Hi, we sell mobile robots to integrators, who put their own modules on them. Their customers (hospitals, offices, hotels) keep asking for one that minds the front door: a wheeled temperature screening robot that patrols the lobby, talks to visitors, looks at their faces from about a metre away and shows the result on a screen. Plan on 300 a year. It also has to carry the integrator's module: up to 40 kg and 500 mm tall, bolted down from above into four M6 threads on a 200 mm square, with 24 V at up to 3 A for it.

It works indoors on hard floors, at 1 m/s, for 8 hours on a charge (not counting what the module draws). It must climb 1:12 ramps fully loaded, cross 10 mm door sills, stop from full speed within half a metre on the level and never drive down a stair. Switched off, it has to stay put on a ramp, yet one person must be able to push it out of the way. An emergency stop must be in reach with the module on. People will put drinks on it, so half a litre spilt on top mustn't get inside.

Lobbies are tight: it should turn on the spot within a 750 mm circle, stay under 1,650 mm tall, and weigh under 60 kg empty so two people can lift it. Standing adults read the screen; the integrator sets its angle on site, over at least 10 degrees. It charges overnight on our existing dock, which has two contacts, 209 and 225 mm above the floor, gives 28.8 V at 3.7 A and has a 38 kHz infrared beacon. The battery has to come out on site with the module still bolted on.

The designer's answer:

**What the loads come to**

I budget 50 kg for the robot, so 90 kg with a full module. On a 1:12 ramp that pulls back with 90 × 9.81 × 0.083 = 73 N. Stopping from 1 m/s at 1.7 m/s² takes 1/(2 × 1.7) = 0.29 m and 90 × 1.7 = 153 N at the tyres. So grip matters more than power: the driven wheels must carry a good share of the weight, loaded or empty.

**A round base with the column at its front edge**

A 520 mm square base would sweep 735 mm before it had a bumper. A round one of 520 mm sweeps only itself. The module wants the middle of the deck, so a central mast is out. The column stands at the front rim, 187 mm wide, and leaves the deck open behind it. Its top leans back by 38 degrees, and a neck carries the screen, with its centre 1,315 mm up and the camera bar above it.

**Keeping the driven wheels on the floor**

Two driven wheels on the centre line turn the robot on the spot, with castors ahead and behind. Bolted rigidly to one plate, they fail at the foot of a ramp: the front castors stand 145 mm up a 1:12 slope, the rear ones 165 mm back on the flat, and the tyres hang 6 mm in the air. Sprung wheels would follow the floor, but their force hardly grows with the module. Set for about 230 N, they would need a friction of 153/230 = 0.67 to stop it.

So each side gets a rocker, with the wheel 50 mm ahead of its pivot and a castor behind. The frame stands on two front castors and the two pivots. With the castors trailing, a load at the deck's middle puts 145/195 on the pivots and 115/165 of that on the tyres: 52%. I estimate 430 N on the tyres when loaded, so climbing the ramp needs a friction of 0.17.

The pivots lie only 32.5 mm up, so braking shifts just 153 × 32.5/165 = 30 N within the rockers, and onto the tyres. But it also throws load forward: with the centre of mass some 350 mm above the pivots, 153 × 350/195 = 275 N moves from them to the front castors, and 70% of that comes off the tyres. They keep about 270 N, so the full stop needs a friction of 0.57; on less, the robot slides further. A 10 mm sill under the tyres swings the rockers 5.5 degrees against the frame; rubber buffers stop them at 6.

**Motors and brakes**

The ramp asks 73 × 0.085/2 = 3.1 N m per wheel, and rolling resistance under 1 N m more. A bought 6.5 inch hub motor gives 5.5 N m continuously and 12 N m at peak; the stop takes 6.5 N m. Direct drive needs no gearbox, and its 170 mm wheel turns at 112 rpm for 1 m/s.

Each motor has a spring-applied brake of 6 N m, which closes without power. A button feeds both brakes straight from the battery while it is held, so a stopped or switched-off robot can be pushed.

**Frame**

The bottom plate is 6 mm steel, laser-cut, where its weight helps. The middle and deck plates are 6 mm aluminium, and eight steel hexagon posts space the three. The module's threads are clinch nuts in the deck plate. Each carries about 100 N at most 71 mm from its post: 7 N m on a 100 mm strip, or 12 MPa.

Two aluminium bars of 16 × 30 mm carry the column, each bent once at the knee. I size them for 150 N at the screen, fore or aft, which is more than tips the loaded robot. At the lowest tapped hole above the deck that is 137 N m on two sections of about 1,950 mm³: 35 MPa, far below yield for 6061-T6. Steel gussets under the deck plate hold their feet.

**A screen that is set once**

The integrator sets the angle at installation, so a motor would sit idle. Two bent steel cheeks and two steel arms share an M8 bolt, with acetal friction washers under disc springs. Two faces at 970 N, 9.2 mm mean radius and a friction of 0.2 hold 3.6 N m. The head, about 1 kg at 80 mm, needs 0.8 N m. Stop screws in arc slots limit the tilt to 0 to 15 degrees.

**Skin at 300 a year**

Large injection moulds don't pay at this volume. The skirts are 3 mm ABS sheet, laser-cut flat and bent hot over a drum. Column, hood, their backs and the deck tray are thermoformed, which asks for draft and generous radii. Formed shells vary, so lugs and bosses are screwed to the frame first and the white shells, all but the rear skirt, are bonded to them in place. Small pieces with bosses, such as the screen housing and hinge covers, are moulded; the grille, neck liner and charge panel are sintered nylon.

**Seeing people, edges and obstacles**

A lidar looks through a slit 259 mm up, a depth camera looks out of the column, and five ultrasonic pairs cover the skirts. The front half has a rubber bumper with a ribbon switch. Five drop sensors look down at 30 degrees and meet the floor 707 mm from the middle; straight ahead that is 562 mm before the front castors get there. The thermal camera sits in its own aluminium housing above the screen, with a foam seal against the screen's warm air.

**Battery, stop circuit and cables**

The pack is lithium iron phosphate, 25.6 V and 28 Ah: 717 Wh. With a tenth kept back and a mean draw of 80 W it lasts 8.1 h. At 3.7 A it refills in 7.6 h.

Two emergency stop buttons are wired in series. One contact of each runs to the motor driver's quick-stop input with no program between. The other drops a relay about 0.6 s later, which cuts drives and module and closes the brakes. The first button, brake release and module socket sit on the back of the hood, over 1,000 mm up. Visitors stand in front and would have to reach round the hood, so the second button sits on the column's front, between depth camera and loudspeakers. Its contacts end 34 mm behind the column's face, and the cover behind them begins at 57 mm, which leaves 23 mm for the plugs.

Head cables run up between the bars and through the neck. Each skirt has its own harness, plugged in as the skirt goes on.

**Assembly and service**

Build goes upward: running gear, middle plate and electronics, deck with column frame, hood, head, then the other shells. For the battery, six screws free the rear skirt and two the strap; the pack slides out backward under the module.

**Check against the brief**

- Module: load met on the level with its centre within 120 mm of the deck's middle; further back, the robot rocks onto its buffers. 40 kg on four M6 at 200 mm; a 500 mm module ends 851 mm up, below the hood's stop button and socket. The supply is wired for 4 A, but its voltage is open: it is the battery's own, 25.6 V nominal and up to 28.8 V on the dock. The buyer must say whether modules take that; if not, a 24 V converter must go in.
- 1 m/s and loaded ramp: met on torque, 4.1 N m against 5.5. Climbing moves the centre of mass back by 350/12 = 29 mm, so there the module's 120 mm shrinks to 120 − 29 × 90/40, about 55 mm; the wider base must be worked out for this too.
- 8 hours: missed with an aged pack, and to be tested with a new one; 8.1 h on the estimated draw when new leaves 6.5 h at 80%. The pack must still last 8 hours when aged to 80%: 28/0.8 = 35 Ah, or more if the measured draw exceeds 80 W, which costs weight, room and charging time.
- 10 mm sill: missed from a standstill, and to be tested with a run. The 75 mm front castors need a push of 0.93 of their load, so I expect about 8 mm from a standstill and 10 mm only with a short run. They must grow to 100 mm, which ask √(50² − 40²)/40 = 0.75 (8 mm asks 0.78 now), so close that the standing start needs its own test. That lifts the battery, the middle plate and all above by 25 mm, while the charge pads must stay at the dock's height.
- Stop within 0.5 m: to be tested; 0.29 m by calculation, about 0.45 m estimated when loaded on a slippery floor.
- Stairs: to be tested; 562 mm of warning covers that stop.
- Parked on a ramp: met, 6 N m against 3.1. Pushing by hand: to be tested, 10 to 20 N estimated.
- Emergency stop in reach: met, 1,062 mm up from behind, some 360 mm in over the module, and 836 mm up from the front.
- Spill: missed. Standing level, the tray holds about 0.9 litre, but on a ramp it holds less, and what runs down the column's cover can reach the 0.5 mm gap behind the dam. A soft seal must close that gap and its run to both sides, along the cover's whole width, and be tested on a ramp too. The four M6 screws must be sealed as well, as water can creep under their heads.
- Turning circle: met, 640 mm with the screen tilted fully back, when its lower edge reaches furthest forward.
- Height: met, 1,452 mm upright and 1,475 mm tilted; the larger castors add 25 mm.
- Mass: to be worked out again; 50 kg by estimate now, which leaves under 10 kg for the wider base, bigger battery, larger castors and rear bumper.
- Screen angle: met, 15 degrees. Fully tilted, it faces eyes about 1.6 m up at a metre; short and tall adults must try reading it.
- Dock: met; pads at 209 and 225 mm. Overnight charge: not shown; 7.6 h with the robot switched off, or 35/3.7 = 9.5 h with the bigger pack, but it docks switched on, and its draw there has to be measured and taken off the 3.7 A.
- Battery swap: met; eight screws, and 8 mm between pack and middle plate. The bigger pack must pass there too.
- Temperature reading at 1 m: to be tested against a black body.
- Talking to visitors: two loudspeakers and two microphones, to be tried in a noisy lobby.

Weak spots I can't accept: empty, it tips sideways at a push of roughly 42 N at the screen (55 N m at a height of 1.315 m), and a backward push first rocks it onto its buffers. Someone leaning on it can do that: wheels and castors must stand further apart on a wider base, within the 750 mm circle. How far has to be worked out and push-tested; it adds weight. There is no bumper behind, so it backs at 0.2 m/s on two ultrasonic pairs. Ultrasound can miss a leg, so the bumper must run on round the back, clear of the dock, whose front has to be measured for it. The rear skirt's four lower screws leave room: they sit 82 mm up, with their heads 4 mm above the bumper's band.

Also open: a sideways push of 150 N at the screen, more than tips the robot now, brings the hinge's steel cheeks close to yield. A wider base tips later, so the cheeks must be worked out again with it, and thickened if they fall short. The screen may run some 25 K above the room, which has to be measured.

None of these changes is in the model that follows. The wider base, rear bumper, tray and screw seals, larger castors and bigger battery all hold up its release.

design.py (build123d, millimetres) builds the pieces and their assembly, and ends with product, the parts list, where each made piece names the folder of its shop programs. Its other words: bodies: what moves as one, the first standing still; joins: how the copies of a body hold; joints: a tree, each at 0 in the pose drawn; holds_by: the pair that keeps a setting, or hand, or load; stops: copies that meet at the end of a range; rolls: how it runs on the floor; order: each copy with the way it comes from, and how far; show: about six seconds of the product at work; along: threaded on before the wire is fixed; carries: the load of its use; yearly: how many are made in a year; spec: the ratings, loads, sizes and flows of such a product; drives: what moves each axis; tools: tool points with their payload; harnesses: wires and cables with their ends, holds and runs, cut to length. Part 1 of 4:

FILE: design.py
"""Temperature screening service robot: a differential base with an open deck, a front column and a tilting screen. The front is -y."""

import functools
import math

from build123d import *


# ---- Skin ----
BASE_R = 260
WALL = 3
SEAM = 0.5
SKIRT_Z = 42
COLLAR_Z = 330
RIM_Z = 374
KNEE_Z = 928  # seam between column and hood, where the column starts to lean back
KNEE_R = 165
LEAN = 38
HOOD_TOP = 1168
HOOD_CORNER = 44
SCOOP_X = 220  # where the deck's rim starts to rise into the column
SCOOP_ARCS = [(80, 38), (140, 76), (620, 86), (4300, 90)]  # radius, and slope at the arc's end
LIP = 8  # depth of the white shells' turned edge
EDGE_WALL = 2.9  # the sheet of hood and backs thins where it is drawn round their edges
LIP_STEEP, HOOD_TOP_STEEP, BACK_STEEP, CREASE, HEEL = 54, 40, 62, 12, 4  # how far the edges turn, their angle where they leave the face, and their last radius
BACK_LIP, HOOD_BACK_LIP = 16.5, 16  # depth of the black covers' edge under the white face
BACK_FACE = 24  # and of their hollow face
HUMP_DEPTH, HUMP_HALF, HUMP_SLOPE, HUMP_END, HUMP_CORNER, HUMP_ROUND = 60, 64, 20, 148, 12, 8  # room for the frame
TRAY_FLOOR_R = 224
DAM_H, DAM_W, DAM_SLOPE = 6, 10, 20  # the tray's floor rises round the hump, and holds 0.9 litres
BACK_LIFT = 5  # the column's back ends above the collar's screws
SLIT_Z, SLIT_H, SLIT_ANGLE = 259, 18, 74
SONAR_ANGLES = (-30, 0, 30)
REAR_SONAR_ANGLES, SONAR_STRAP = (-30, 30), (80, 14)  # from straight behind
SONAR_Z, SONAR_PITCH, SONAR_D, SONAR_RING, SONAR_HOLE = 160, 29, 16, 24, 20
BUMPER_Z, BUMPER_H, BUMPER_OUT, BUMPER_WALL, BUMPER_ANGLE = 62, 24, 14, 2.5, 89
RIBBON_ANGLE, RIBBON_LEAD_ANGLE, RIBBON_HOLE = 86, -60, 9
EYE_Z, EYE_W, EYE_H, EYE_RISE, EYE_TAPER = 786, 76, 14, 3.5, 58
EYE_LENSES = (-30, -14, 14, 30)
SLOT_W, SLOT_TOP_W, SLOT_H = 90, 77, 7
MIC_PITCH, MIC_S, MIC_HOLE = 28, -9, 2  # S sizes run up the slope from the end of the knee
STRIP_T, STRIP_H, STRIP_ANGLE = 2, 5, 178  # the light on the bottom plate's rim
PANEL_W, PANEL_H, PANEL_Y, PANEL_T, PANEL_FOOT, PANEL_SCREW_AT = 100, 66, 254, 4, (16, 32), (41, 230)  # charge panel
PAD_SIZE, PAD_SCREWS, PAD_ZS, PAD_SPRING_T = (84, 13, 3), 60, (-22, -6), 0.6
BUTTON_AT, DOCK_EYE_AT, JACK_AT = (24, 16), (0, 16), (-24, 16)
VENT_Z, VENT_W, VENT_H, VENT_PITCH, VENTS = 236, 70, 4, 9, 7
LUG_R, LUG_W, LUG_H, LUG_PILOT = 238, 36, 12, 3.1
FLOOR_LUG_ANGLES, SHELF_LUG_ANGLES = (-80, -46, -13, 13, 46, 80), (-80, -52, 52, 80)  # the lower row backs the bumper
COLLAR_LUG_ANGLES, COLLAR_HOLE, TAB_ANGLES = (-70, -30, 30, 70), 7, (-55, -15, 15, 55)  # the collar's lugs float by 1.5 to meet the formed wall
FLOOR_BRACKET_ANGLES, SHELF_BRACKET_ANGLES = (-70, -20, 20, 70), (-56, 56)  # the rear skirt's screws, from straight behind
BRACKET_T, BRACKET_W, BRACKET_H, BRACKET_SCREW_Z = 3, 16, 42, 34  # the lower screws lie above the bumper's band
TAB_ANGLE, TAB_H = 9, 22
BOSS_X, GLUE_LINE = 33, 0.2

# ---- Neck and head ----
NECK_Y, NECK_D, NECK_WALL, NECK_TOP = -174, 78, 3, 1200
NECK_HOLE = 83
LINER_D, LINER_LIFT = 98, 0.15
PLUG_FLANGE, PLUG_L, PLUG_BORE, PLUG_SCREW_Z, PLUG_SCREW_ANGLES = 3, 20, 24, -12, (120, 240)
PLUG_D, PLUG_THREAD = NECK_D - 2 * NECK_WALL - 0.3, 9
STEM_D = 66
TILT_Z, TILT_RANGE = 1315, 15
BARREL_D, BARREL_L, CAP_T, CAP_BEVEL, COVER_WALL = 74, 112, 3, (3, 1.5), 2
HINGE_T, FORK_HALF, FORK_W, FORK_HEAD, FORK_SCREWS, FORK_TIE_Z = 3, 21, 42, (65, 30), (15, 30), -60
COVER_SCREWS, CAP_HOLE, CAP_NOTCH = [(-10, -24), (10, -24)], 34, (12, 8, 1.4)
STOP_R, FRICTION_D, FRICTION_T, FRICTION_LEAD, PIVOT_HOLE = 26, 26, 2, 1, 8.2
ARM_Y, ARM_LEG, ARM_PLATE, ARM_SCREWS = -82, 28, (96, 88), (75, 75)
SCREEN_Y = -109  # glass ahead of the tilt axis
SCREEN_W, SCREEN_H, SCREEN_R, SCREEN_T, BEZEL_T, SCREEN_WALL = 162, 236, 8, 16, 4, 2
PICTURE_W, PICTURE_H = 128, 206
DISPLAY, TAPE_T = (PICTURE_W + 10, PICTURE_H + 14), 0.5
DISPLAY_Y = SCREEN_Y + SCREEN_WALL + TAPE_T
BULGE_W, BULGE_H, BULGE_Y = 104, 120, -71
SNOUT = 58
HEAD_VENT, HEAD_VENT_PITCH, HEAD_VENTS = (12, 2.6), (6, 92), 8
RIM_VENTS_AT, RIM_VENTS = (104, 176), 5
SPREADER_T, SPREADER_NOTCH, GAP_PAD = 1.5, (26, 50, 24), (40, 36, 2)  # the pad is squeezed by a quarter
BEZEL_PORTS, BEZEL_PORT_D = [(-71, 3.5), (-71, -3.5), (71, 60), (71, 47)], 2.5
BEZEL_SCREWS = (148, 210)
HEAD_BOARD_SCREWS, HEAD_SOCKET_H = (56, 62), 6
BAR_W, BAR_H, BAR_T, BAR_Y, BAR_TAIL, BAR_SCREWS = 66, 19, 12, -105, 18, 40
BAR_LENSES, BAR_LENS_Z, BAR_LENS_D = (-15, -2, 13), 9, 6.5
BAR_R = 4
BAR_POCKET, BAR_TAIL_T, BAR_SEAL_T = (50, 8, 16), 4, 2

# ---- Chassis ----
PLATE_T = 6
BOTTOM_Z, POST_L, POST_D, POST_FLATS, POST_CHAMFER = 42, 144, 20, 17, 1
FLOOR_Z = BOTTOM_Z + PLATE_T
MIDDLE_Z = FLOOR_Z + POST_L
SHELF_Z = MIDDLE_Z + PLATE_T
DECK_Z = SHELF_Z + POST_L
TRAY_Z = DECK_Z + PLATE_T
BOTTOM_R, PLATE_R = 253, 250
STRIP_Z = BOTTOM_Z + (PLATE_T - STRIP_H) / 2
PANEL_Z = SHELF_Z + PANEL_H / 2
UPPER_POSTS = [(s * x, y) for x, y in ((140, -92), (162, 135)) for s in (-1, 1)]  # behind the lidar's fan
TRACK, WHEEL_D, WHEEL_W, RIM_D = 380, 170, 45, 140
AXLE_Z = WHEEL_D / 2
AXLE_D, AXLE_FLAT, AXLE_END = 17, 7, 69
CLAMP_X, CLAMP_L, CLAMP_W, CLAMP_SCREWS, CLAMP_GAP, CLAMP_THREAD = 142, 36, 56, (20, 28), 0.5, 13
CLAMP_H, CLAMP_CORNER, CLAMP_THROAT, CLAMP_BED = 28, 3, 12, AXLE_D + 0.1
# Six wheels. The frame stands on two castors in front and on the pivots of two rockers, each of which has a hub motor ahead and a castor behind
ROCKER_Y, ROCKER_SWING, ROCKER_EYE, ROCKER_WELL = 50, 6, 25, (120, -50, 70)  # a 1:12 ramp asks 3.5 degrees each way, a sill of 10 asks 5.5
ROCKER_T, ROCKER_NOSE, ROCKER_WAIST, ROCKER_THREAD = 8, -62, 70, 19
ROCKER_FLATS, ROCKER_HALF, ROCKER_SCREW_XS = 19, 165, (70, 110)  # the rockers' axle
ROCKER_Z = BOTTOM_Z - ROCKER_FLATS / 2
JOURNAL_D, JOURNAL_FIT, JOURNAL_PLAY = 15, 0.03, 0.2  # f7, and the play at each end
BUSH_D, BUSH_L, BUSH_FLANGE, BUSH_WALL = 17, 12, 23, 1  # flanged bush ISO 3547 in a bore H7
SHIM, CLIP_T, CLIP_GROOVE = (21, 15.1, 1), 1, (14.3, 1.1)  # DIN 988 and DIN 471
SHOULDER_X, SHIM_X = (CLAMP_X + s * (CLAMP_L / 2 + BUSH_WALL + JOURNAL_PLAY) for s in (-1, 1))
GROOVE_X = SHIM_X + SHIM[2] + CLIP_T - CLIP_GROOVE[1]
LOWER_POSTS = [(s * x, y) for x, y in ((165, -108), (ROCKER_SCREW_XS[1], ROCKER_Y)) for s in (-1, 1)]  # the rear pair stands on the rockers' axle
FRONT_CASTOR, REAR_CASTOR = (85, -165), (116, 145)
CASTOR_D, CASTOR_W, CASTOR_H, TRAIL, CASTOR_WELL = 75, 25, AXLE_Z + AXLE_FLAT, 20, 122
CASTOR_PLATE, CASTOR_HOLES, CASTOR_PLATE_T = 60, 48, 2.5
ROCKER_TOP = CASTOR_H + ROCKER_T
SEAT_T, SEAT_FOOT, SEAT_SCREW_AT = 4, 28, 20
CASTOR_SEAT_W, CASTOR_SEAT_YS, CASTOR_SEAT_NOSE = 240, (-210, -102), (80, -200)  # only the nose goes down between the castors
BATTERY_SEAT_W, BATTERY_SEAT_YS, SEAT_SCREW_XS = 96, (143, 199), (28, 105)
SEAT_Z = CASTOR_H + SEAT_T
BUFFER_H, BUFFER_POST_L, FRONT_BUFFER = 15, 65.5, (150, 2 * ROCKER_Y - REAR_CASTOR[1])
BATTERY, BATTERY_PAD = (160, 332, 82), (28, 260, 4, 5)
SHEET = 2  # brackets
BATTERY_Z = SEAT_Z + SHEET + BATTERY_PAD[2]
BATTERY_SCREWS, STRAP_SCREWS, STRAP_W, STRAP_LIP = (80, 314), (78, 372), 94, 26
STRAP_PAD, STRAP_GAP, TRAY_SIDE = (40, 20, 5), 3.5, 24  # the foam is squeezed by 30%
STRAP_H = BATTERY_Z + BATTERY[2] + STRAP_GAP - SEAT_Z
# The drop sensors look out and down through the lidar's slit and two slots behind, and meet the floor 707 from the middle
DROP_ANGLES, REAR_DROP_ANGLES, DROP_DIP, DROP_Z, DROP_SLOT = (-40, 0, 40), (-40, 40), 30, 280, (10, 22, 3)
DROP_R = BASE_R - WALL / 2 - (DROP_Z - SLIT_Z) / math.tan(math.radians(DROP_DIP))
DROP_BODY, DROP_SCREWS, DROP_FOOT, DROP_FOOT_SCREWS = (11, 31, 20), 25.4, (164, 192), [(-5, -171), (-5, -185)]
LIDAR_Y, LIDAR_LIFT, LIDAR_FEET_R, LIDAR_SCREWS, THIN_PLATE = -150, 30, 46, (40, 40), 4
LIDAR_Z = SHELF_Z + LIDAR_LIFT + THIN_PLATE
DRIVER, DRIVER_AT, DRIVER_SCREWS = (150, 97, 30), (0, -45), (140, 60)
COMPUTER, COMPUTER_AT, COMPUTER_SCREWS = (100, 140, 56), (172, 25), (70, 152)
POWER_BOARD, POWER_AT = (140, 90), (0, 114)
CONTROL_BOARD, CONTROL_AT = (76, 110), (-172, 22)
BOARD_T, BOARD_LIFT, BOARD_MARGIN = 1.6, 10, 5
FAN_Y, FAN_ANGLE, FAN_SIZE, FAN_T, FAN_SCREWS, FAN_FOOT_SCREWS = 226, 24, 60, 15, 50, [(-14, -16), (14, -16)]
GROMMETS, GROMMET_HOLE = [(-98, 80), (98, 80), (-140, 172), (60, 203), (-104, -112)], 30
PAYLOAD_SCREWS, TRAY_HOLE, TRAY_RECESS = (200, 200), 17, (23, 1.6)  # the mounting points lie flush with the tray's floor
SLEEVE_D, SLEEVE_BORE, SLEEVE_FLANGE, SLEEVE_SEAL_T = 16, 8.5, (22, 0.8), 1  # the seal is squeezed by a fifth
CLEAR = {3: 3.4, 4: 4.5, 5: 5.5, 6: 6.6, 8: 9}  # clearance holes
PITCH = {3: 0.5, 4: 0.7, 5: 0.8, 6: 1, 8: 1.25}
TAP_DRILL = {3: 2.5, 4: 3.3, 5: 4.2, 6: 5, 8: 6.8}
CLINCH_HOLE, COUNTERSINK, SUNK = 8.7, {3: 6.8, 6: 14}, 0.25
TIE_HOLE, TIE_PITCH = 6.5, 13  # a pair of holes makes a bridge for a cable tie
COLUMN_TIES, DECK_TIE_YS = (-14, 16), (-50, -150)
TIE_MOUNT_H = 5.5
SHELF_TIES = {"floor": (-120, -62), "loop": (-190, 100), "link": (-108, 118), "bus": (-8, 58), "dock": (-90, 150), "rear": (-140, 108)}
RISER_ANGLE, RISER_NOTCH = -66, (30, 12)  # each skirt's harness climbs through a notch in the middle plate's rim
RISERS = (RISER_ANGLE, 180 - RISER_ANGLE)
FRONT_SKIRT_TIES = [(15, 120), (-15, 120), (-45, 120), (RISER_ANGLE, 170), (RISER_ANGLE, 215)]  # angle and height
SKIRT_TIES = [*FRONT_SKIRT_TIES, *((180 - a, z) for a, z in FRONT_SKIRT_TIES), (256, 250)]
DROP_TIES = [(-112, -66), (-112, 66), (0, 110), (112, 66), (112, -66), (-38, 0), (-38, -130)]
DECK_TIES = [(x, y) for x in COLUMN_TIES for y in DECK_TIE_YS] + DROP_TIES
MIDDLE_TIES = [(-62, 172), (62, 172)]
BOTTOM_TIE, STRIP_LEAD_ANGLE = (-180, -138), -55
EDGE_BREAK, PILLAR_THREAD, UPRIGHT_THREAD = 0.5, 12, 9
EAR_T, SONAR_DEEP, SONAR_PORT, BUTTON_DEEP, SOCKET_DEEP, TAG_PITCH, TAG_L = 2, 15, -17, 30, 14, 7, 7  # bought units

# ---- Column frame; depths count from the column's face ----
UPRIGHT_X, UPRIGHT_W, UPRIGHT_FRONT, UPRIGHT_BACK, UPRIGHT_Z, UPRIGHT_END = 54, 16, 19, 49, 271, 140
UPRIGHT_Y = (UPRIGHT_FRONT + UPRIGHT_BACK) / 2 - BASE_R
GUSSET_X = UPRIGHT_X + UPRIGHT_W / 2
GUSSET_T, GUSSET_ZS, GUSSET_YS, GUSSET_SCREW_X = 3, (291, 319), (-205, -85, 20), 81
FOOT_PIN_ZS, FOOT_PIN_D, FOOT_PIN_L = (279, 331), 5, 20  # pins in jig-drilled holes set the column upright
CROSS_ZS, CROSS_H, SPEAKER_PLATE_Z = (470, 690), 44, 880
CROSS_DEPTH = UPRIGHT_FRONT - THIN_PLATE
SPEAKER_X, SPEAKER_UP, SPEAKER_SCREWS = 22, 45, 33
EYE_BACK, EYE_SCREWS, EYE_MASK_T, EYE_MASK_HOLE = 21.5, 45, 3, 10  # the camera's face lies 2 behind the pane
MIC_BODY, MIC_DUCT = (40, 10, 4), (10, 4, 8.2)  # the hood squeezes each duct by a tenth, which seals it round its hole
STANDOFF_L, BACK_SCREW_ZS, BACK_SCREW_SS = 8, (400, 640, 905), (45, 114)
FLANGE_S, FLANGE_SCREW_SS, HOOD_BOSS_SS = (-17, 150), (25, 108), (10, 141)
STOP_BUTTON_S, STOP_BUTTON_HOLE, STOP_DEEP, STOP_TAB_PITCH = 88, 16.2, 34, (8.8, 13.3)
FRONT_STOP_Z, FRONT_STOP_WALL = 836, 3.2  # above the depth camera's view; the nut's flanks bear on the curved wall
RELEASE_AT, RELEASE_DEEP, OUTLET_AT = (28, 30), 18, (-28, 30)  # brake release and payload socket, below the stop button
HOOD_BACK_WALL = WALL + 0.05  # under the nuts of these three, as formed
SPACER_D, SPACER_L = 15, 2 * (FORK_HALF - HINGE_T)
SPIGOT_D, SPIGOT_HOLE, SPIGOT_L = 10.8, 11, HINGE_T + FRICTION_T - 0.5

ON_END = (Align.CENTER, Align.CENTER, Align.MIN)
CUT, KEEP = Mode.SUBTRACT, Mode.INTERSECT
SIDES = (1, -1)  # the robot's left, then its right
UP, DOWN, AHEAD, BEHIND = (0, 0, 1), (0, 0, -1), (0, -1, 0), (0, 1, 0)


def sin(degrees):
    return math.sin(math.radians(degrees))


def cos(degrees):
    return math.cos(math.radians(degrees))


def tan(degrees):
    return math.tan(math.radians(degrees))


# The hood's slope: x across, y up the slope, z out of the face
SLOPE = Plane((0, KNEE_R * (1 - cos(LEAN)) - BASE_R, KNEE_Z + KNEE_R * sin(LEAN)), (1, 0, 0), (0, -cos(LEAN), sin(LEAN)))


def on_slope(x, s, depth):
    return SLOPE.from_local_coords((x, s, -depth))


def neck_s(depth):
    """Where the neck's axis passes a plane at this depth under the slope."""
    return (NECK_Y - SLOPE.origin.Y - depth * cos(LEAN)) / sin(LEAN)


def around(radius, angle):
    """A place on the plan, by its angle from straight ahead."""
    return radius * sin(angle), -radius * cos(angle)


def swung(place, angle):
    """A place on the plan, turned about the base's axis."""
    x, y, *z = place
    return x * cos(angle) - y * sin(angle), x * sin(angle) + y * cos(angle), *z


def corners(size, at=(0, 0)):
    return [(at[0] + i * size[0] / 2, at[1] + j * size[1] / 2) for i in SIDES for j in SIDES]


def both_sides(*places):
    return [(s * x, y) for x, y in places for s in SIDES]


def both_halves(angles):
    return [*angles, *(a + 180 for a in angles)]


def board_holes(size, at=(0, 0)):
    """At the corners, and half way along a board that is over 130 long."""
    length, width = size[0] - 2 * BOARD_MARGIN, size[1] - 2 * BOARD_MARGIN
    return corners((length, width), at) + corners((0, width), at)[:2 * (length > 120)]


CLAMP_HOLES = corners(CLAMP_SCREWS)
ROCKER_ARM_HOLES = both_sides((CLAMP_SCREWS[0] / 2, ROCKER_Y))
AXLE_BLOCK_THREADS = [(5, CLAMP_THREAD, CLAMP_HOLES), (8, ROCKER_THREAD, ROCKER_ARM_HOLES)]
BUFFERS = both_sides(FRONT_BUFFER, REAR_CASTOR)
ROCKER_AXLE_HOLES = both_sides(*((x, ROCKER_Y) for x in ROCKER_SCREW_XS))
CASTOR_PLACES = both_sides(FRONT_CASTOR, REAR_CASTOR)
FRONT_CASTOR_HOLES, REAR_CASTOR_HOLES = ([p for at in both_sides(place) for p in corners((CASTOR_HOLES, CASTOR_HOLES), at)] for place in (FRONT_CASTOR, REAR_CASTOR))
CASTOR_SEAT_HOLES = both_sides((SEAT_SCREW_XS[0], CASTOR_SEAT_YS[0] - SEAT_SCREW_AT), *((x, CASTOR_SEAT_YS[1] + SEAT_SCREW_AT) for x in SEAT_SCREW_XS))
BATTERY_SEAT_HOLES = both_sides(*((SEAT_SCREW_XS[0], y - s * SEAT_SCREW_AT) for y, s in zip(BATTERY_SEAT_YS, SIDES)))
REAR_STRAP_HOLES, FRONT_STRAP_HOLES = ([(s * STRAP_SCREWS[0] / 2, way * STRAP_SCREWS[1] / 2) for s in SIDES] for way in SIDES)
SONARS, DROPS = ([*front, *(a + 180 for a in rear)] for front, rear in ((SONAR_ANGLES, REAR_SONAR_ANGLES), (DROP_ANGLES, REAR_DROP_ANGLES)))
DROP_HOLES = [swung(p, a) for a in DROPS for p in DROP_FOOT_SCREWS]
FAN_HOLES = [swung((x, FAN_Y + y), FAN_ANGLE) for x, y in FAN_FOOT_SCREWS]
BRACKETS = [(a, z) for angles, z in ((FLOOR_BRACKET_ANGLES, FLOOR_Z), (SHELF_BRACKET_ANGLES, SHELF_Z)) for a in angles]
SHELF_LUG_HOLES = [around(LUG_R, a) for a in SHELF_LUG_ANGLES]
COLLAR_HOLES = [around(LUG_R, a) for a in both_halves(COLLAR_LUG_ANGLES)]
LIDAR_FEET = [around(LIDAR_FEET_R, a) for a in (0, 120, 240)]
BOARD_FEET = board_holes(POWER_BOARD, POWER_AT) + board_holes(CONTROL_BOARD, CONTROL_AT)
PANEL_HOLES = [(s * PANEL_SCREW_AT[0], PANEL_SCREW_AT[1]) for s in SIDES]
SPEAKER_HOLES = [p for s in SIDES for p in corners((SPEAKER_SCREWS, SPEAKER_SCREWS), (s * SPEAKER_X, SPEAKER_UP))]


# ---- Features that many pieces share; most work on the part or sketch that is open ----
def block(xs, ys, zs, mode=Mode.ADD):
    with Locations(tuple(sum(span) / 2 for span in (xs, ys, zs))):
        Box(*(abs(b - a) for a, b in (xs, ys, zs)), mode=mode)


def rod(d, start, end, mode=Mode.ADD):
    way = Vector(end) - Vector(start)
    with Locations(Plane(start, z_dir=way)):
        Cylinder(d / 2, way.length, align=ON_END, mode=mode)


def disc(d, z0, z1, places=((0, 0),), mode=Mode.ADD):
    with Locations(*[(x, y, z0) for x, y in places]):
        Cylinder(d / 2, z1 - z0, align=ON_END, mode=mode)


def tapped(thread, mouth, way, depth):
    """A blind thread, drilled three pitches deeper."""
    mouth, way = Vector(mouth), Vector(way)
    rod(thread, mouth, mouth + way * depth, CUT)
    rod(TAP_DRILL[thread], mouth, mouth + way * (depth + 3 * PITCH[thread]), CUT)


def cored(d, mouth, end):
    """A moulded hole with its draft, d across at half its depth."""
    way = Vector(end) - Vector(mouth)
    with Locations(Plane(mouth, z_dir=way)):
        Cone(*(d / 2 + s * way.length / 2 * tan(0.6) for s in SIDES), way.length, align=ON_END, mode=CUT)


def holes(d, places):
    with Locations(*places):
        Circle(d / 2, mode=CUT)


def tie_bridges(places, across=(1, 0)):
    holes(TIE_HOLE, [(x + s * across[0] * TIE_PITCH / 2, y + s * across[1] * TIE_PITCH / 2) for x, y in places for s in SIDES])


def countersinks(thread, z, places):
    with Locations(*[(x, y, z) for x, y in places]):
        CounterSinkHole(CLEAR[thread] / 2, COUNTERSINK[thread] / 2, counter_sink_angle=90)


def bent(plane, path, t):
    """Section of sheet t thick that is bent at right angles along its middle line, with inside radius t."""
    points = [Vector(p) for p in path]
    ways = [(b - a).normalized() for a, b in zip(points, points[1:])]
    lefts = [Vector(-w.Y, w.X) for w in ways]
    shifts = [lefts[0], *(a + b for a, b in zip(lefts, lefts[1:])), lefts[-1]]
    flanks = {s: [p + n * (s * t / 2) for p, n in zip(points, shifts)] for s in SIDES}
    with BuildSketch(plane) as section:
        with BuildLine():
            Polyline(*flanks[-1], *reversed(flanks[1]), close=True)
        make_face()
        for s in SIDES:
            for corner, a, b in zip(flanks[s][1:], ways, ways[1:]):
                fillet(section.vertices().sort_by_distance(corner)[0], 1.5 * t - s * a.cross(b).Z * t / 2)
    return section.sketch


def band(r0, r1, z0, z1, half_angle):
    """An upright curved wall about the base's axis, to each side of straight ahead."""
    with BuildPart() as wall:
        with BuildSketch(Plane.XZ.rotated((0, 0, -90 - half_angle))):
            Polygon((r0, z0), (r1, z0), (r1, z1), (r0, z1), align=None)
        revolve(axis=Axis.Z, revolution_arc=2 * half_angle)
    return wall.part


def ring(outside, bore, length):
    with BuildPart() as piece:
        disc(outside, 0, length)
        disc(bore, 0, length, mode=CUT)
    return piece.part


# ---- The skin: bodies that the shells are cut from. "upper" is the leaning part over the knee ----
HALF_TURN = 89.95  # each half shell stops just short of the middle
OVERRUN = 25  # the forming tools run on past the seams


def span(upper):
    return (KNEE_Z - OVERRUN, HOOD_TOP + OVERRUN) if upper else (COLLAR_Z - OVERRUN, KNEE_Z + OVERRUN)


def scoop(steps):
    """The column's edge seen from the front, from the rim upward: x, z and slope."""
    line = [(SCOOP_X, RIM_Z, 0)]
    for radius, end in SCOOP_ARCS:
        x, z, start = line[-1]
        slopes = [start + (end - start) * (k + 1) / steps for k in range(steps)]
        line += [(x + radius * (sin(start) - sin(a)), z + radius * (cos(start) - cos(a)), a) for a in slopes]
    return line


COLUMN_HALF = scoop(1)[-1][0]


def under_face(x, z, depth):
    """The point at this depth under the white face that lies at x, z from the front, and the face's normal there."""
    reach = math.sqrt((BASE_R - depth) ** 2 - x * x)
    knee = KNEE_R - BASE_R + reach
    rise = min(max(z - KNEE_Z, 0), knee * sin(LEAN))
    lean = math.degrees(math.asin(rise / knee))
    y = KNEE_R - BASE_R - knee * cos(lean) + max(z - KNEE_Z - rise, 0) * tan(LEAN)
    return Vector(x, y, z), Vector(x, -reach * cos(lean), reach * sin(lean)).normalized()


@functools.cache
def core(depth, upper):
    """All that lies deeper than this under the white face."""
    z0, z1 = span(upper)
    with BuildPart() as body:
        if upper:
            with BuildSketch(Plane.XY.offset(KNEE_Z)) as section:
                Circle(BASE_R - depth)
                with Locations((0, -BASE_R)):
                    Rectangle(2 * (COLUMN_HALF + OVERRUN), 2 * KNEE_R - 20, mode=KEEP)
            knee = Axis((0, KNEE_R - BASE_R, KNEE_Z), (-1, 0, 0))
            revolve(axis=knee, revolution_arc=LEAN)
            extrude(section.sketch, -OVERRUN)
            extrude(section.sketch.rotate(knee, LEAN), 320)
        else:
            with Locations(Location((0, 0, z0), (0, 0, 90))):
                Cylinder(BASE_R - depth, z1 - z0, align=ON_END)
    return body.part


@functools.cache
def outline(upper, grow=0):
    """The front view of column or hood, drawn through from front to back."""
    z0, z1 = span(upper)
    with BuildPart() as body:
        with BuildSketch(Plane.XZ.offset(-10)):
            if upper:
                with Locations((0, z0)):
                    RectangleRounded(2 * (COLUMN_HALF + grow), 2 * (HOOD_TOP + grow - z0), HOOD_CORNER + grow)
            else:
                edge = [(x + grow * sin(a), z + grow * cos(a)) for x, z, a in scoop(2)]
                with BuildLine():
                    for k in range(0, len(edge) - 1, 2):
                        ThreePointArc(*edge[k:k + 3])
                    Polyline(edge[-1], (edge[-1][0], z1 + 1), (0, z1 + 1), (0, z0 - 1), (BASE_R + 10, z0 - 1), (BASE_R + 10, edge[0][1]), edge[0])
                make_face()
                mirror(about=Plane.YZ)
        extrude(amount=BASE_R + 30, dir=AHEAD)
    return body.part


def edge_stations(depth, upper):
    """Stretches of the left edge, each a row of: point, normal of the face, and slope of the edge in the front view."""
    def laid(line):
        return [(*under_face(x, z, depth), a) for x, z, a in line]

    if upper:
        x, z = COLUMN_HALF - HOOD_CORNER, HOOD_TOP - HOOD_CORNER
        start = KNEE_Z - OVERRUN - 5
        side = [(COLUMN_HALF, start + (z - start) * k / 16, 90) for k in range(17)]
        corner = [(x + HOOD_CORNER * sin(a), z + HOOD_CORNER * cos(a), a) for a in range(90, -1, -15)]
        return [laid(side), laid(corner), laid([(x * k / 3, HOOD_TOP, 0) for k in (3, 2, 1, 0)])]
    start = math.degrees(math.asin(SCOOP_X / (BASE_R - depth)))
    level = [(Vector(*around(BASE_R - depth, a), RIM_Z), Vector(*around(1, a)), 0) for a in (start + 3 * k for k in range(12, 0, -1))]
    return [level + laid(scoop(5) + [(COLUMN_HALF, KNEE_Z + h, 90) for h in (0, 2 * OVERRUN)])]


def edge_curve(rise, steep, sunk=0):
    """Section of a turned edge, as outward and up from the outline: the round that leaves the face, and the heel that turns out into the scrap."""
    r = rise / (cos(CREASE) - cos(steep))
    crown = [((r - sunk) * sin(a) - r * sin(steep), (r - sunk) * cos(a) - r * cos(steep)) for a in (0, steep / 2, steep)]
    heel = [(HEEL * sin(steep) - (HEEL + sunk) * sin(a), HEEL * cos(steep) - (HEEL + sunk) * cos(a)) for a in (steep, (steep + CREASE) / 2, CREASE)]
    return crown, heel


def turned_edges(depth, rise, steeps, sunk, upper):
    """Cutters for a turned edge, which starts at this depth on the outline and climbs by rise to the shell's face."""
    def section(point, normal, slope):
        away = normal.cross(Vector(sin(slope), 0, cos(slope)).cross(normal)).normalized()
        crown, heel = edge_curve(abs(rise), steeps[1] + (steeps[0] - steeps[1]) * cos(slope) ** 2, sunk)
        rest = [heel[2], (heel[2][0] + 16, heel[2][1] - 16 * tan(CREASE)), (28, 16), (crown[0][0], 16), crown[0]]
        crown, heel, rest = ([point + away * u + normal * math.copysign(1, rise) * v for u, v in row] for row in (crown, heel, rest))
        return Wire([Edge.make_three_point_arc(*crown), Edge.make_three_point_arc(*heel), *Wire.make_polygon(rest, close=False).edges()])

    cutters = [Solid.make_loft([section(*station) for station in stretch]) for stretch in edge_stations(depth, upper)]
    return cutters + [cutter.mirror(Plane.YZ) for cutter in cutters]


@functools.cache
def white_body(inner, upper):
    """Column with the collar's front, or hood: the outside, or the inside of the wall."""
    sunk = WALL * inner
    with BuildPart() as body:
        add(core(sunk, upper))
        add(core(LIP + 2 * WALL + 2 + inner, upper), mode=CUT)
        add(outline(upper, 6), mode=KEEP)
        for cutter in turned_edges(LIP, LIP, (HOOD_TOP_STEEP if upper else LIP_STEEP, LIP_STEEP), EDGE_WALL * inner if upper else sunk, upper):
            add(cutter, mode=CUT)
        if not upper:  # swelling round the depth camera
            with BuildSketch(Plane.XZ.offset(BASE_R + EYE_RISE - sunk - 11)):
                grow = 3 + 2 * (11 * tan(EYE_TAPER) - sunk * tan(45 - EYE_TAPER / 2))
                with Locations((0, EYE_Z)):
                    SlotOverall(EYE_W + grow, EYE_H + grow)
            extrude(amount=11, taper=EYE_TAPER)
            fillet(body.edges(Select.NEW), 10 + sunk)
    return body.part


@functools.cache
def hump(sunk, upper):
    """The raised middle of the black covers."""
    z0, z1 = span(upper)
    inset = sunk * tan(45 - HUMP_SLOPE / 2)
    levels = [(HUMP_DEPTH - sunk, -inset), (HOOD_BACK_LIP, (HUMP_DEPTH - sunk - HOOD_BACK_LIP) * tan(HUMP_SLOPE) - inset)]
    with BuildPart() as body:
        with BuildSketch(Plane.XY.offset(KNEE_Z if upper else z0)) as section:
            flank = [(HUMP_HALF + grow, depth - BASE_R) for depth, grow in levels]
            Polygon(*reversed(flank), *((-x, y) for x, y in flank), align=None)
            fillet(section.vertices().group_by(Axis.Y)[-1], HUMP_ROUND - sunk)
        if upper:
            revolve(axis=Axis((0, KNEE_R - BASE_R, KNEE_Z), (-1, 0, 0)), revolution_arc=LEAN)
            extrude(section.sketch, -OVERRUN)
            with BuildPart() as end:
                with BuildSketch(SLOPE.offset(-HOOD_BACK_LIP)):
                    grow = levels[1][1]
                    RectangleRounded(2 * (HUMP_HALF + grow), 2 * (HUMP_END + grow), HUMP_CORNER + grow)
                extrude(amount=HOOD_BACK_LIP - levels[0][0], taper=HUMP_SLOPE)
                fillet(end.faces().sort_by(Axis(SLOPE.origin, SLOPE.z_dir))[0].edges(), HUMP_ROUND - sunk)
                split(bisect_by=Plane(SLOPE.origin, z_dir=SLOPE.y_dir))
        else:
            extrude(amount=z1 - z0)
        add(core(BACK_FACE - sunk - 1, upper), mode=KEEP)
    return body.part


@functools.cache
def black_body(inner, upper):
    """Back of the column or hood: the outside, or the inside of the wall."""
    sunk, lip = WALL * inner, HOOD_BACK_LIP if upper else BACK_LIP
    with BuildPart() as body:
        add(core(lip - 2 * WALL - 2 - inner, upper))
        add(core(BACK_FACE - sunk, upper), mode=CUT)
        add(outline(upper, 6), mode=KEEP)
        add(hump(sunk, upper))
        fillet([edge for edge in body.edges(Select.NEW) if edge.length > 5], HEEL + sunk)
        for cutter in turned_edges(lip, lip - BACK_FACE, (BACK_STEEP, BACK_STEEP), EDGE_WALL * inner, upper):
            add(cutter, mode=CUT)
    return body.part


def slot_shape(shrink=0, below=0):
    flare = (SLOT_W - SLOT_TOP_W) / SLOT_H
    with BuildSketch(Plane.XZ) as shape:
        with Locations((0, KNEE_Z + SEAM / 2 - below)):
            Trapezoid(SLOT_W - 4 * shrink + flare * below, SLOT_H - shrink + below, math.degrees(math.atan2(2, flare)), align=(Align.CENTER, Align.MIN))
        fillet(shape.vertices().group_by(Axis.Y)[-1], 3.5)
    return shape.sketch


def make_column_front():
    with BuildPart() as shell:
        add(white_body(False, False))
        add(white_body(True, False), mode=CUT)
        add(outline(False), mode=KEEP)
        block((-300, 300), (-300, -SEAM / 2), (COLLAR_Z, KNEE_Z - SEAM / 2), KEEP)  # the collar parts at its sides
        with BuildSketch(Plane.XZ.offset(BASE_R)):
            with Locations((0, EYE_Z)):
                SlotOverall(EYE_W, EYE_H)
        extrude(amount=15, both=True, mode=CUT)
        rod(STOP_BUTTON_HOLE, (0, -BASE_R - 5, FRONT_STOP_Z), (0, 10 - BASE_R, FRONT_STOP_Z), CUT)
    return shell.part


def make_hood():
    with BuildPart() as shell:
        add(white_body(False, True))
        add(white_body(True, True), mode=CUT)
        add(outline(True), mode=KEEP)
        split(bisect_by=Plane.XY.offset(KNEE_Z + SEAM / 2))
        disc(NECK_HOLE, KNEE_Z, NECK_TOP, [(0, NECK_Y)], CUT)
        extrude(slot_shape(), BASE_R + 5, mode=CUT)
        for s in SIDES:
            rod(MIC_HOLE, on_slope(s * MIC_PITCH / 2, MIC_S, -2), on_slope(s * MIC_PITCH / 2, MIC_S, 8), CUT)
    return shell.part


def make_column_back():
    with BuildPart() as shell:
        add(black_body(False, False))
        add(black_body(True, False), mode=CUT)
        add(outline(False), mode=KEEP)
        block((-SCOOP_X + 1, SCOOP_X - 1), (-300, 0), (TRAY_Z + BACK_LIFT, KNEE_Z - SEAM / 2), KEEP)
        with BuildSketch(Plane.XZ.offset(BASE_R - HUMP_DEPTH)):
            with Locations(*[(s * UPRIGHT_X, z) for z in BACK_SCREW_ZS for s in SIDES]):
                Circle(CLEAR[5] / 2)
        extrude(amount=5, both=True, mode=CUT)
    return shell.part


def make_hood_back():
    with BuildPart() as shell:
        add(black_body(False, True))
        add(black_body(True, True), mode=CUT)
        add(outline(True), mode=KEEP)
        split(bisect_by=Plane.XY.offset(KNEE_Z + SEAM / 2))
        with BuildSketch(SLOPE.offset(-HUMP_DEPTH)):
            with Locations(*[(s * UPRIGHT_X, along) for along in BACK_SCREW_SS for s in SIDES]):
                Circle(CLEAR[5] / 2)
            with Locations((0, STOP_BUTTON_S), RELEASE_AT, OUTLET_AT):
                Circle(STOP_BUTTON_HOLE / 2)  # 16 mm panel devices, above the tallest payload
        extrude(amount=5, both=True, mode=CUT)
    return shell.part


def wall_under(line, plane):
    """Section of an even wall on the right of a line of points."""
    with BuildSketch(plane) as section:
        with BuildLine():
            Polyline(*line)
            offset(amount=WALL, side=Side.RIGHT)
        make_face()
    return section.sketch


TRAY_LINE = [(0, TRAY_Z + WALL), (TRAY_FLOOR_R - 4, TRAY_Z + WALL), (TRAY_FLOOR_R + 3, TRAY_Z + WALL + 4), (BASE_R - BACK_FACE, RIM_Z - 5), (BASE_R - BACK_LIP, RIM_Z), (BASE_R + 10, RIM_Z)]
TRAY_R = BASE_R - BACK_LIP + WALL + SEAM


def collar_body(sunk, overrun=OVERRUN):
    crown, heel = ([(BASE_R - LIP + v, RIM_Z + u) for u, v in row] for row in edge_curve(LIP, LIP_STEEP, sunk))
    with BuildPart() as body:
        with BuildSketch(Plane.YZ.rotated((0, 0, 180))):
            with BuildLine():
                ThreePointArc(*crown)
                ThreePointArc(*heel)
                Polyline(heel[2], (heel[2][0], RIM_Z + overrun), (0, RIM_Z + overrun), (0, COLLAR_Z - overrun), (crown[0][0], COLLAR_Z - overrun), crown[0])
            make_face()
            Rectangle(2 * (BASE_R - sunk), 4 * RIM_Z, mode=KEEP)
        revolve(axis=Axis.Z)
    return body.part


def make_rear_collar():
    with BuildPart() as shell:
        add(collar_body(0))
        add(collar_body(WALL), mode=CUT)
        block((-300, 300), (SEAM / 2, 300), (COLLAR_Z, RIM_Z), KEEP)
    return shell.part


def tray_plan():
    """The tray from above: its rim gives way to the column's back, and its floor to the hump."""
    with BuildSketch() as plan:
        Circle(TRAY_R)
        with Locations((0, -BASE_R)):
            Rectangle(2 * (SCOOP_X - SEAM), 2 * BASE_R, mode=CUT)
        Circle(BASE_R - BACK_FACE - SEAM)
        top, half, depth = HUMP_DEPTH - BASE_R + SEAM, HUMP_HALF + SEAM, 50
        Polygon((half, top), (-half, top), (-half - depth * tan(HUMP_SLOPE), top - depth), (half + depth * tan(HUMP_SLOPE), top - depth), align=None, mode=CUT)
        fillet(plan.vertices().filter_by_position(Axis.Y, top - 0.1, top + 0.1), HUMP_ROUND + SEAM)
        fillet(plan.vertices().group_by(Axis.Y)[0], HEEL + 1)
    return plan.sketch


TRAY_RELIEF = (SCOOP_X - SEAM - 1.5, -85.5, 3)  # where the cutter clears the two sharp corners, and its size


def tray_dish():
    """The room in the tray, up to its rim."""
    with BuildPart() as dish:
        with BuildSketch(Plane.YZ):
            Polygon(*TRAY_LINE[:-1], (0, RIM_Z), align=None)
        revolve(axis=Axis.Z)
    return dish.part


def tray_dam(sunk):
    """The dam round the hump: its upper face, or the room under it.."""
    rise = DAM_H + WALL - sunk
    spread = rise / tan(DAM_SLOPE) - sunk * tan(DAM_SLOPE / 2)
    with BuildPart() as dam:
        with BuildSketch(Plane.XY.offset(TRAY_Z)):
            top, half, depth = HUMP_DEPTH - BASE_R + DAM_W + spread, HUMP_HALF + (DAM_W + spread) * tan(45 - HUMP_SLOPE / 2), 90
            Polygon((half, top), (-half, top), (-half - depth * tan(HUMP_SLOPE), top - depth), (half + depth * tan(HUMP_SLOPE), top - depth), align=None)
            fillet(vertices().group_by(Axis.Y)[-1], HUMP_ROUND + DAM_W + spread)
        extrude(amount=rise, taper=90 - DAM_SLOPE)
    return dam.part


def make_deck_tray():
    with BuildPart() as tray:
        add(tray_dam(0))
        add(tray_dish(), mode=KEEP)
        revolve(wall_under(TRAY_LINE, Plane.YZ), Axis.Z)
        add(tray_dam(WALL), mode=CUT)
        extrude(tray_plan(), RIM_Z + 10, mode=KEEP)
        with BuildSketch():
            for s in SIDES:
                SlotCenterPoint((s * TRAY_RELIEF[0], TRAY_RELIEF[1] - 10), (s * TRAY_RELIEF[0], TRAY_RELIEF[1]), TRAY_RELIEF[2])
        extrude(amount=RIM_Z + 10, mode=CUT)
        disc(TRAY_HOLE, TRAY_Z, RIM_Z, corners(PAYLOAD_SCREWS), CUT)
        disc(TRAY_RECESS[0], TRAY_Z + WALL - TRAY_RECESS[1], RIM_Z, corners(PAYLOAD_SCREWS), CUT)
    return tray.part


def make_tray_sleeve():
    """Stands on the deck plate and holds the tray down on its seal. A payload module is bolted onto it in place of the flush screw.."""
    with BuildPart() as sleeve:
        disc(SLEEVE_D, 0, WALL)
        disc(SLEEVE_FLANGE[0], WALL - SLEEVE_FLANGE[1], WALL)
        with Locations((0, 0, WALL)):
            CounterSinkHole(SLEEVE_BORE / 2, COUNTERSINK[6] / 2, counter_sink_angle=90)
    return sleeve.part


def arc_slot(z, height, half_angle, middle=0):
    """A level slot with round ends in a skirt."""
    add(band(BASE_R - 10, BASE_R + 10, z - height / 2, z + height / 2, half_angle), rotation=(0, 0, middle), mode=CUT)
    skirt_holes([(height, middle + s * half_angle, z) for s in SIDES])


def skirt_holes(places):
    for d, angle, z in places:
        rod(d, (*around(BASE_R - 10, angle), z), (*around(BASE_R + 10, angle), z), CUT)


def sonar_places(angles):
    return [(a, SONAR_Z + s * SONAR_PITCH / 2) for a in angles for s in SIDES]


FRONT_SKIRT_HOLES = [*((SONAR_HOLE, *p) for p in sonar_places(SONAR_ANGLES)), (RIBBON_HOLE, RIBBON_LEAD_ANGLE, BUMPER_Z)]
REAR_SKIRT_HOLES = [*((SONAR_HOLE, *p) for p in sonar_places(REAR_SONAR_ANGLES)), *((CLEAR[5], a, z + BRACKET_SCREW_Z) for a, z in BRACKETS)]
VENT_ZS = [VENT_Z + VENT_PITCH * (k - VENTS // 2) for k in range(VENTS)]
VENT_ANGLE = math.degrees(VENT_W / 2 / BASE_R)
PANEL_ANGLE = math.degrees(math.asin((PANEL_W / 2 + 1) / (BASE_R - WALL)))


def make_front_skirt():
    with BuildPart() as skirt:
        add(band(BASE_R - WALL, BASE_R, SKIRT_Z, COLLAR_Z - SEAM, HALF_TURN))
        arc_slot(SLIT_Z, SLIT_H, SLIT_ANGLE)
        skirt_holes(FRONT_SKIRT_HOLES)
    return skirt.part


def make_rear_skirt():
    """The service cover: six screws from outside lay battery, plugs and fuses open.."""
    with BuildPart() as skirt:
        add(band(BASE_R - WALL, BASE_R, SKIRT_Z, COLLAR_Z - SEAM, HALF_TURN))
        add(band(BASE_R - 10, BASE_R + 10, PANEL_Z - PANEL_H / 2 - 1, PANEL_Z + PANEL_H / 2 + 1, PANEL_ANGLE), mode=CUT)
        for z in VENT_ZS:
            arc_slot(z, VENT_H, VENT_ANGLE, FAN_ANGLE)
        skirt_holes(REAR_SKIRT_HOLES)
        for angle in REAR_DROP_ANGLES:
            with BuildSketch(Plane.XZ.rotated((0, 0, angle)).offset(BASE_R)):
                with Locations((0, SLIT_Z)):
                    RectangleRounded(*DROP_SLOT)
            extrude(amount=10, both=True, mode=CUT)
    return skirt.part


def make_seam_tab():
    return band(BASE_R - 2 * WALL - GLUE_LINE, BASE_R - WALL - GLUE_LINE, 0, TAB_H, TAB_ANGLE / 2)


def bumper_body(sunk):
    """The bumper's D section swept round the front, or the room in it."""
    angle = BUMPER_ANGLE - math.degrees(sunk / BASE_R)
    half, root, nose = BUMPER_H / 2 - sunk, BASE_R - 1 - sunk, BASE_R + BUMPER_OUT - sunk
    with BuildPart() as body:
        with BuildSketch(Plane.XZ.rotated((0, 0, -90 - angle))) as section:
            Polygon((root, -half), (nose, 1.5 - half), (nose, half - 1.5), (root, half), align=None)
            fillet(section.vertices().group_by(Axis.X)[-1], 9.5 - sunk)
        revolve(axis=Axis.Z, revolution_arc=2 * angle)
    return body.part


def make_bumper():
    with BuildPart() as bumper:
        add(bumper_body(0))
        add(bumper_body(BUMPER_WALL), mode=CUT)
        add(band(BASE_R + 5, BASE_R + BUMPER_OUT - 1, -1.2, 1.2, RIBBON_ANGLE))  # rib that presses the ribbon switch
        disc(2 * BASE_R, -BUMPER_H, BUMPER_H, mode=CUT)
    return bumper.part


def make_shell_lug():
    """Bonded inside a shell."""
    draft, outer = LUG_H * tan(0.6), BASE_R - WALL - GLUE_LINE / 2
    with BuildPart() as lug:
        with Locations((0, LUG_R)):
            Cone(outer, outer - draft, LUG_H, align=ON_END)
            Cone(outer - 2.6, outer - 2.6 + draft, LUG_H, align=ON_END, mode=CUT)
        with BuildSketch():
            Rectangle(LUG_W, 50)
        extrude(amount=LUG_H, taper=1, mode=KEEP)
        for s in SIDES:
            with BuildSketch(Plane.XY.rotated((0, 0, s * 32))):
                Rectangle(2.2, 20.3, align=(Align.CENTER, Align.MAX))
            extrude(amount=LUG_H, taper=1)
        Cone(4.3, 4.1, LUG_H, align=ON_END)
        cored(LUG_PILOT, (0, 0, LUG_H), (0, 0, 0))
    return lug.part


def make_shell_boss():
    """Bonded inside the column or hood, left of the middle."""
    axis_z = CROSS_DEPTH - BASE_R
    with BuildPart() as boss:
        Cone(7.2, 7.6, 14, align=ON_END)
        rod(2 * (BASE_R - WALL - 2), (-BOSS_X, -20, axis_z), (-BOSS_X, 20, axis_z), CUT)
        Cone(4.1, 4.4, 14, align=ON_END)
        rod(2 * (BASE_R - WALL - GLUE_LINE), (-BOSS_X, -20, axis_z), (-BOSS_X, 20, axis_z), KEEP)
        cored(LUG_PILOT, (0, 0, 0), (0, 0, 14))
    return boss.part


def make_depth_window():
    """Clear cast acrylic, which passes 92% of visible light and of the camera's 850 nm."""
    with BuildPart() as pane:
        with BuildSketch():
            SlotOverall(EYE_W - 2 * GLUE_LINE, EYE_H - 2 * GLUE_LINE)
        extrude(amount=WALL)
    return pane.part


def make_depth_mask():
    """Black foam between camera and pane, squeezed by a third. It keeps dust and the projector's glare from the lenses, and leaves each over 90 degrees."""
    with BuildPart() as mask:
        with BuildSketch():
            SlotOverall(EYE_W, EYE_H)
            holes(EYE_MASK_HOLE, [(x, 0) for x in EYE_LENSES])
        extrude(amount=EYE_MASK_T)
    return mask.part


def make_sound_grille():
    with BuildPart() as grille:
        extrude(slot_shape(0.1), BASE_R + 5)
        add(band(BASE_R - 5, BASE_R - 0.3, KNEE_Z, KNEE_Z + 20, 15), mode=KEEP)
        with BuildPart():  # flange behind the hood
            add(core(WALL + 0.3, True))
            add(core(WALL + 2.3, True), mode=CUT)
            block((-SLOT_W / 2, SLOT_W / 2), (-300, -200), (KNEE_Z + 1, KNEE_Z + 16), KEEP)
        with Locations((0, -BASE_R, KNEE_Z + SLOT_H / 2)):
            with GridLocations(14, 0, 5, 1):
                Box(12.5, 20, 3.4, mode=CUT)
    return grille.part


def make_neck_liner():
    """It lies flat, in the coordinates of the hood's slope."""
    def on_hood(radius, angle, lift):
        x, y = around(radius, angle)
        depth = BASE_R - math.sqrt(BASE_R ** 2 - x * x)
        return SLOPE.to_local_coords(on_slope(x, neck_s(depth) + y / sin(LEAN), depth) + (0, 0, lift))

    def half_ring(arc, rest):
        sections = []
        for a in range(-15, 196, 15):
            crown, under = ([on_hood(radius, a, lift) for radius, lift in row] for row in (arc, rest))
            sections.append(Wire([Edge.make_three_point_arc(*crown), *Wire.make_polygon([crown[2], *under, crown[0]], close=False).edges()]))
        return Solid.make_loft(sections)

    r, bore, spigot = LINER_D / 2, NECK_D / 2 + 0.3, NECK_HOLE / 2 - 0.4
    with BuildPart() as liner:
        add(half_ring([(r, 1.5), (r - 3.5, 5), (bore + 0.3, 6.8)],
                      [(bore, LINER_LIFT), (bore + 0.25, -5), (spigot - 0.25, -5), (spigot, LINER_LIFT), (r + 0.03, LINER_LIFT)]))
        split(bisect_by=Plane.YZ)
        mirror(about=Plane.YZ)
    return liner.part


# ---- Neck and head; the head's pieces have their origin on the tilt axis ----
NECK_FOOT = on_slope(0, neck_s(CROSS_DEPTH), CROSS_DEPTH)
NECK_L = NECK_TOP - PLUG_FLANGE - NECK_FOOT.Z
STEM_L = TILT_Z - NECK_TOP
ARM_HALF = FORK_HALF + FRICTION_T + HINGE_T


def make_neck_tube():
    with BuildPart() as tube:
        disc(NECK_D, -NECK_D, NECK_L)
        disc(NECK_D - 2 * NECK_WALL, -NECK_D, NECK_L, mode=CUT)
        split(bisect_by=Plane((0, 0, 0), z_dir=SLOPE.z_dir))
        z = NECK_L + PLUG_FLANGE + PLUG_SCREW_Z
        for a in PLUG_SCREW_ANGLES:
            rod(CLEAR[4], (0, 0, z), (*around(NECK_D, a), z), CUT)
    return tube.part

def make_neck_flange():
    with BuildPart() as flange:
        with BuildSketch():
            with Locations((0, sum(FLANGE_S) / 2)):
                RectangleRounded(2 * GUSSET_X, FLANGE_S[1] - FLANGE_S[0], 8)
            with Locations((0, neck_s(CROSS_DEPTH))):
                SlotOverall(90, 44, rotation=90, mode=CUT)  # cable way
            holes(CLEAR[5], [(s * UPRIGHT_X, along) for along in FLANGE_SCREW_SS for s in SIDES])
            holes(CLEAR[4], [(s * BOSS_X, along) for along in HOOD_BOSS_SS for s in SIDES])
        extrude(amount=THIN_PLATE)
    return flange.part


def make_neck_plug():
    with BuildPart() as plug:
        disc(PLUG_D, -PLUG_L, 0)
        chamfer(plug.edges().group_by(Axis.Z)[0], 1)
        disc(NECK_D, -PLUG_FLANGE, 0)
        disc(PLUG_BORE, -PLUG_L, 0, mode=CUT)
        disc(4, -PLUG_L, 0, corners(FORK_SCREWS), CUT)
        for a in PLUG_SCREW_ANGLES:
            tapped(4, (*around(NECK_D / 2 - NECK_WALL, a), PLUG_SCREW_Z), (*around(-1, a), 0), PLUG_THREAD)
    return plug.part


STOP_AT = (-STOP_R * cos(TILT_RANGE / 2), STOP_R * sin(TILT_RANGE / 2))


def make_fork_cheek():
    x, foot = FORK_HALF - HINGE_T / 2, HINGE_T / 2 - STEM_L
    with BuildPart() as cheek:
        extrude(bent(Plane.XZ, [(1.5, foot), (x, foot), (x, FORK_W)], HINGE_T), FORK_HEAD[0], both=True)
        with BuildSketch(Plane.YZ) as side:
            Rectangle(FORK_W, 2 * STEM_L, align=(Align.CENTER, Align.MAX))
            SlotOverall(*FORK_HEAD)
            holes(SPIGOT_HOLE, [(0, 0)])
            holes(3, [*((s * STOP_AT[0], STOP_AT[1]) for s in SIDES), *COVER_SCREWS])
            tie_bridges([(0, FORK_TIE_Z)])
        extrude(amount=FORK_W, mode=KEEP)
        disc(20, -STEM_L, HINGE_T - STEM_L, mode=CUT)
        disc(CLEAR[4], -STEM_L, HINGE_T - STEM_L, corners(FORK_SCREWS), CUT)
    return cheek.part


def make_tilt_arm():
    x, y, edge = ARM_HALF - HINGE_T / 2, ARM_Y - HINGE_T / 2, HEAD_BOARD_SCREWS[0] / 2 - 5
    with BuildPart() as arm:
        extrude(bent(Plane.XY, [(ARM_PLATE[0] / 2, y), (x, y), (x, ARM_LEG)], HINGE_T), ARM_LEG / 2, both=True)
        with BuildSketch(Plane.YZ):
            SlotCenterPoint((ARM_Y, 0), (0, 0), ARM_LEG)
            holes(PIVOT_HOLE, [(0, 0)])
            SlotArc(Edge.make_circle(STOP_R, start_angle=180 - TILT_RANGE / 2, end_angle=180 + TILT_RANGE / 2), 4.2, mode=CUT)  # the stop screws end the tilt here
        extrude(amount=ARM_PLATE[0], mode=KEEP)
        with BuildSketch(Plane.XZ.offset(-ARM_Y)):
            with Locations((edge, 0)):
                RectangleRounded(ARM_PLATE[0] / 2 - edge, ARM_PLATE[1], 4, align=(Align.MIN, Align.CENTER))
            RectangleRounded(2 * (ARM_HALF + 2 * HINGE_T), ARM_LEG + 6, 1, mode=CUT)  # bend reliefs
        extrude(amount=HINGE_T)
        with BuildSketch(Plane.XZ.offset(-ARM_Y)):
            for d, size in ((CLEAR[3], ARM_SCREWS), (3, HEAD_BOARD_SCREWS)):
                with Locations(*corners(size)):
                    Circle(d / 2)
        extrude(amount=HINGE_T, mode=CUT)
    return arm.part


def make_pivot_spacer():
    """Its spigots pass through the cheeks and carry the friction washers."""
    length = SPACER_L + 2 * SPIGOT_L
    with BuildPart() as spacer:
        disc(SPIGOT_D, 0, length)
        chamfer(spacer.edges().filter_by(GeomType.CIRCLE), EDGE_BREAK)
        disc(SPACER_D, SPIGOT_L, SPIGOT_L + SPACER_L)
        disc(PIVOT_HOLE, 0, length, mode=CUT)
    return spacer.part


def make_friction_washer():
    """The chamfer leads the tilt arm on."""
    with BuildPart() as washer:
        disc(FRICTION_D, 0, FRICTION_T)
        chamfer(washer.edges().group_by(Axis.Z)[-1], FRICTION_LEAD)
        disc(SPIGOT_HOLE, 0, FRICTION_T, mode=CUT)
    return washer.part


COVER_SEAM, COVER_END = 0.2, BARREL_L / 2 - CAP_T


def tapered(d, x0, x1, place=(0, 0), draft=0.7, mode=Mode.ADD):
    """A round that is d across at x0 and narrows toward x1."""
    with Locations(Plane((x0, *place), z_dir=(x1 - x0, 0, 0))):
        Cone(d / 2, d / 2 - abs(x1 - x0) * tan(draft), abs(x1 - x0), align=ON_END, mode=mode)


def hinge_cover_body(sunk):
    """Left half of barrel and stem: the outside, or the room in it."""
    with BuildPart() as body:
        tapered(BARREL_D + 0.6 - 2 * sunk, 0, COVER_END - sunk)
        disc(STEM_D - 2 * sunk, SEAM - STEM_L, 0)
        split(bisect_by=Plane((0, 0, SEAM - STEM_L), z_dir=(-sin(0.7), 0, cos(0.7))))
        split(bisect_by=Plane.YZ.offset(COVER_SEAM))
    return body.part


def hinge_cover_window():
    """Where arm and cables leave the barrel."""
    with BuildPart() as window:
        with BuildSketch(Plane.YZ):
            with Locations((-40, 3)):
                Rectangle(40, 44)
        extrude(amount=ARM_HALF + 1, taper=3)
    return window.part


def make_left_hinge_cover():
    with BuildPart() as cover:
        add(hinge_cover_body(0))
        add(hinge_cover_body(COVER_WALL), mode=CUT)
        add(hinge_cover_window(), mode=CUT)
        rod(CAP_HOLE, (COVER_END - COVER_WALL, 0, 0), (COVER_END, 0, 0), CUT)
        for place in COVER_SCREWS:  # screw wells under the cap
            tapered(11, COVER_END, FORK_HALF, place)
            tapered(7.4, COVER_END, FORK_HALF + COVER_WALL, place, mode=CUT)
            rod(CLEAR[3], (0, *place), (COVER_END, *place), CUT)
    return cover.part


def make_right_hinge_cover():
    with BuildPart() as cover:
        add(make_left_hinge_cover())
        mirror(about=Plane.YZ, mode=Mode.REPLACE)
    return cover.part


def make_hinge_cap():
    r, back = CAP_HOLE / 2 - 0.2, CAP_HOLE / 2 - 1.6
    with BuildPart() as hook:  # a root, an arm that bends along the hole's rim, and a barb of 0.7
        for start, arc, section in ((0, 10, [(back, 0), (back, -6), (r, -6), (r, 0)]), (10, 30, [(back, -0.7), (back, -6), (r, -6), (r, -0.7)]),
                                    (40, 12, [(back, -0.7), (back, -6), (r - 0.3, -6), (r + 0.9, -3.2), (r + 0.9, -2.7), (r, -1.8), (r, -0.7)])):
            with BuildSketch(Plane.XZ.rotated((0, 0, start))):
                Polygon(*section, align=None)
            revolve(axis=Axis.Z, revolution_arc=arc)
    with BuildPart() as cap:
        disc(BARREL_D - 0.7, 0, CAP_T)
        chamfer(cap.edges().group_by(Axis.Z)[-1], *CAP_BEVEL, reference=cap.faces().sort_by(Axis.Z)[-1])
        with Locations((BARREL_D / 2, 0)):  # pry notch, which faces down
            Box(*CAP_NOTCH, align=ON_END, mode=CUT)
        with PolarLocations(0, 3):
            add(hook.part)
    return cap.part


def screen_plane(y):
    """Sketches on the screen: x across, y down, and extrusions go backward."""
    return Plane((0, y, 0), (1, 0, 0), BEHIND)


def slab(width, height, radius, y0, y1, taper):
    with BuildPart() as body:
        with BuildSketch(screen_plane(y0)):
            RectangleRounded(width, height, radius)
        extrude(amount=y1 - y0, taper=taper)
    return body.part


JOINT_Y = SCREEN_Y + BEZEL_T
SCREEN_BACK_Y = SCREEN_Y + SCREEN_T
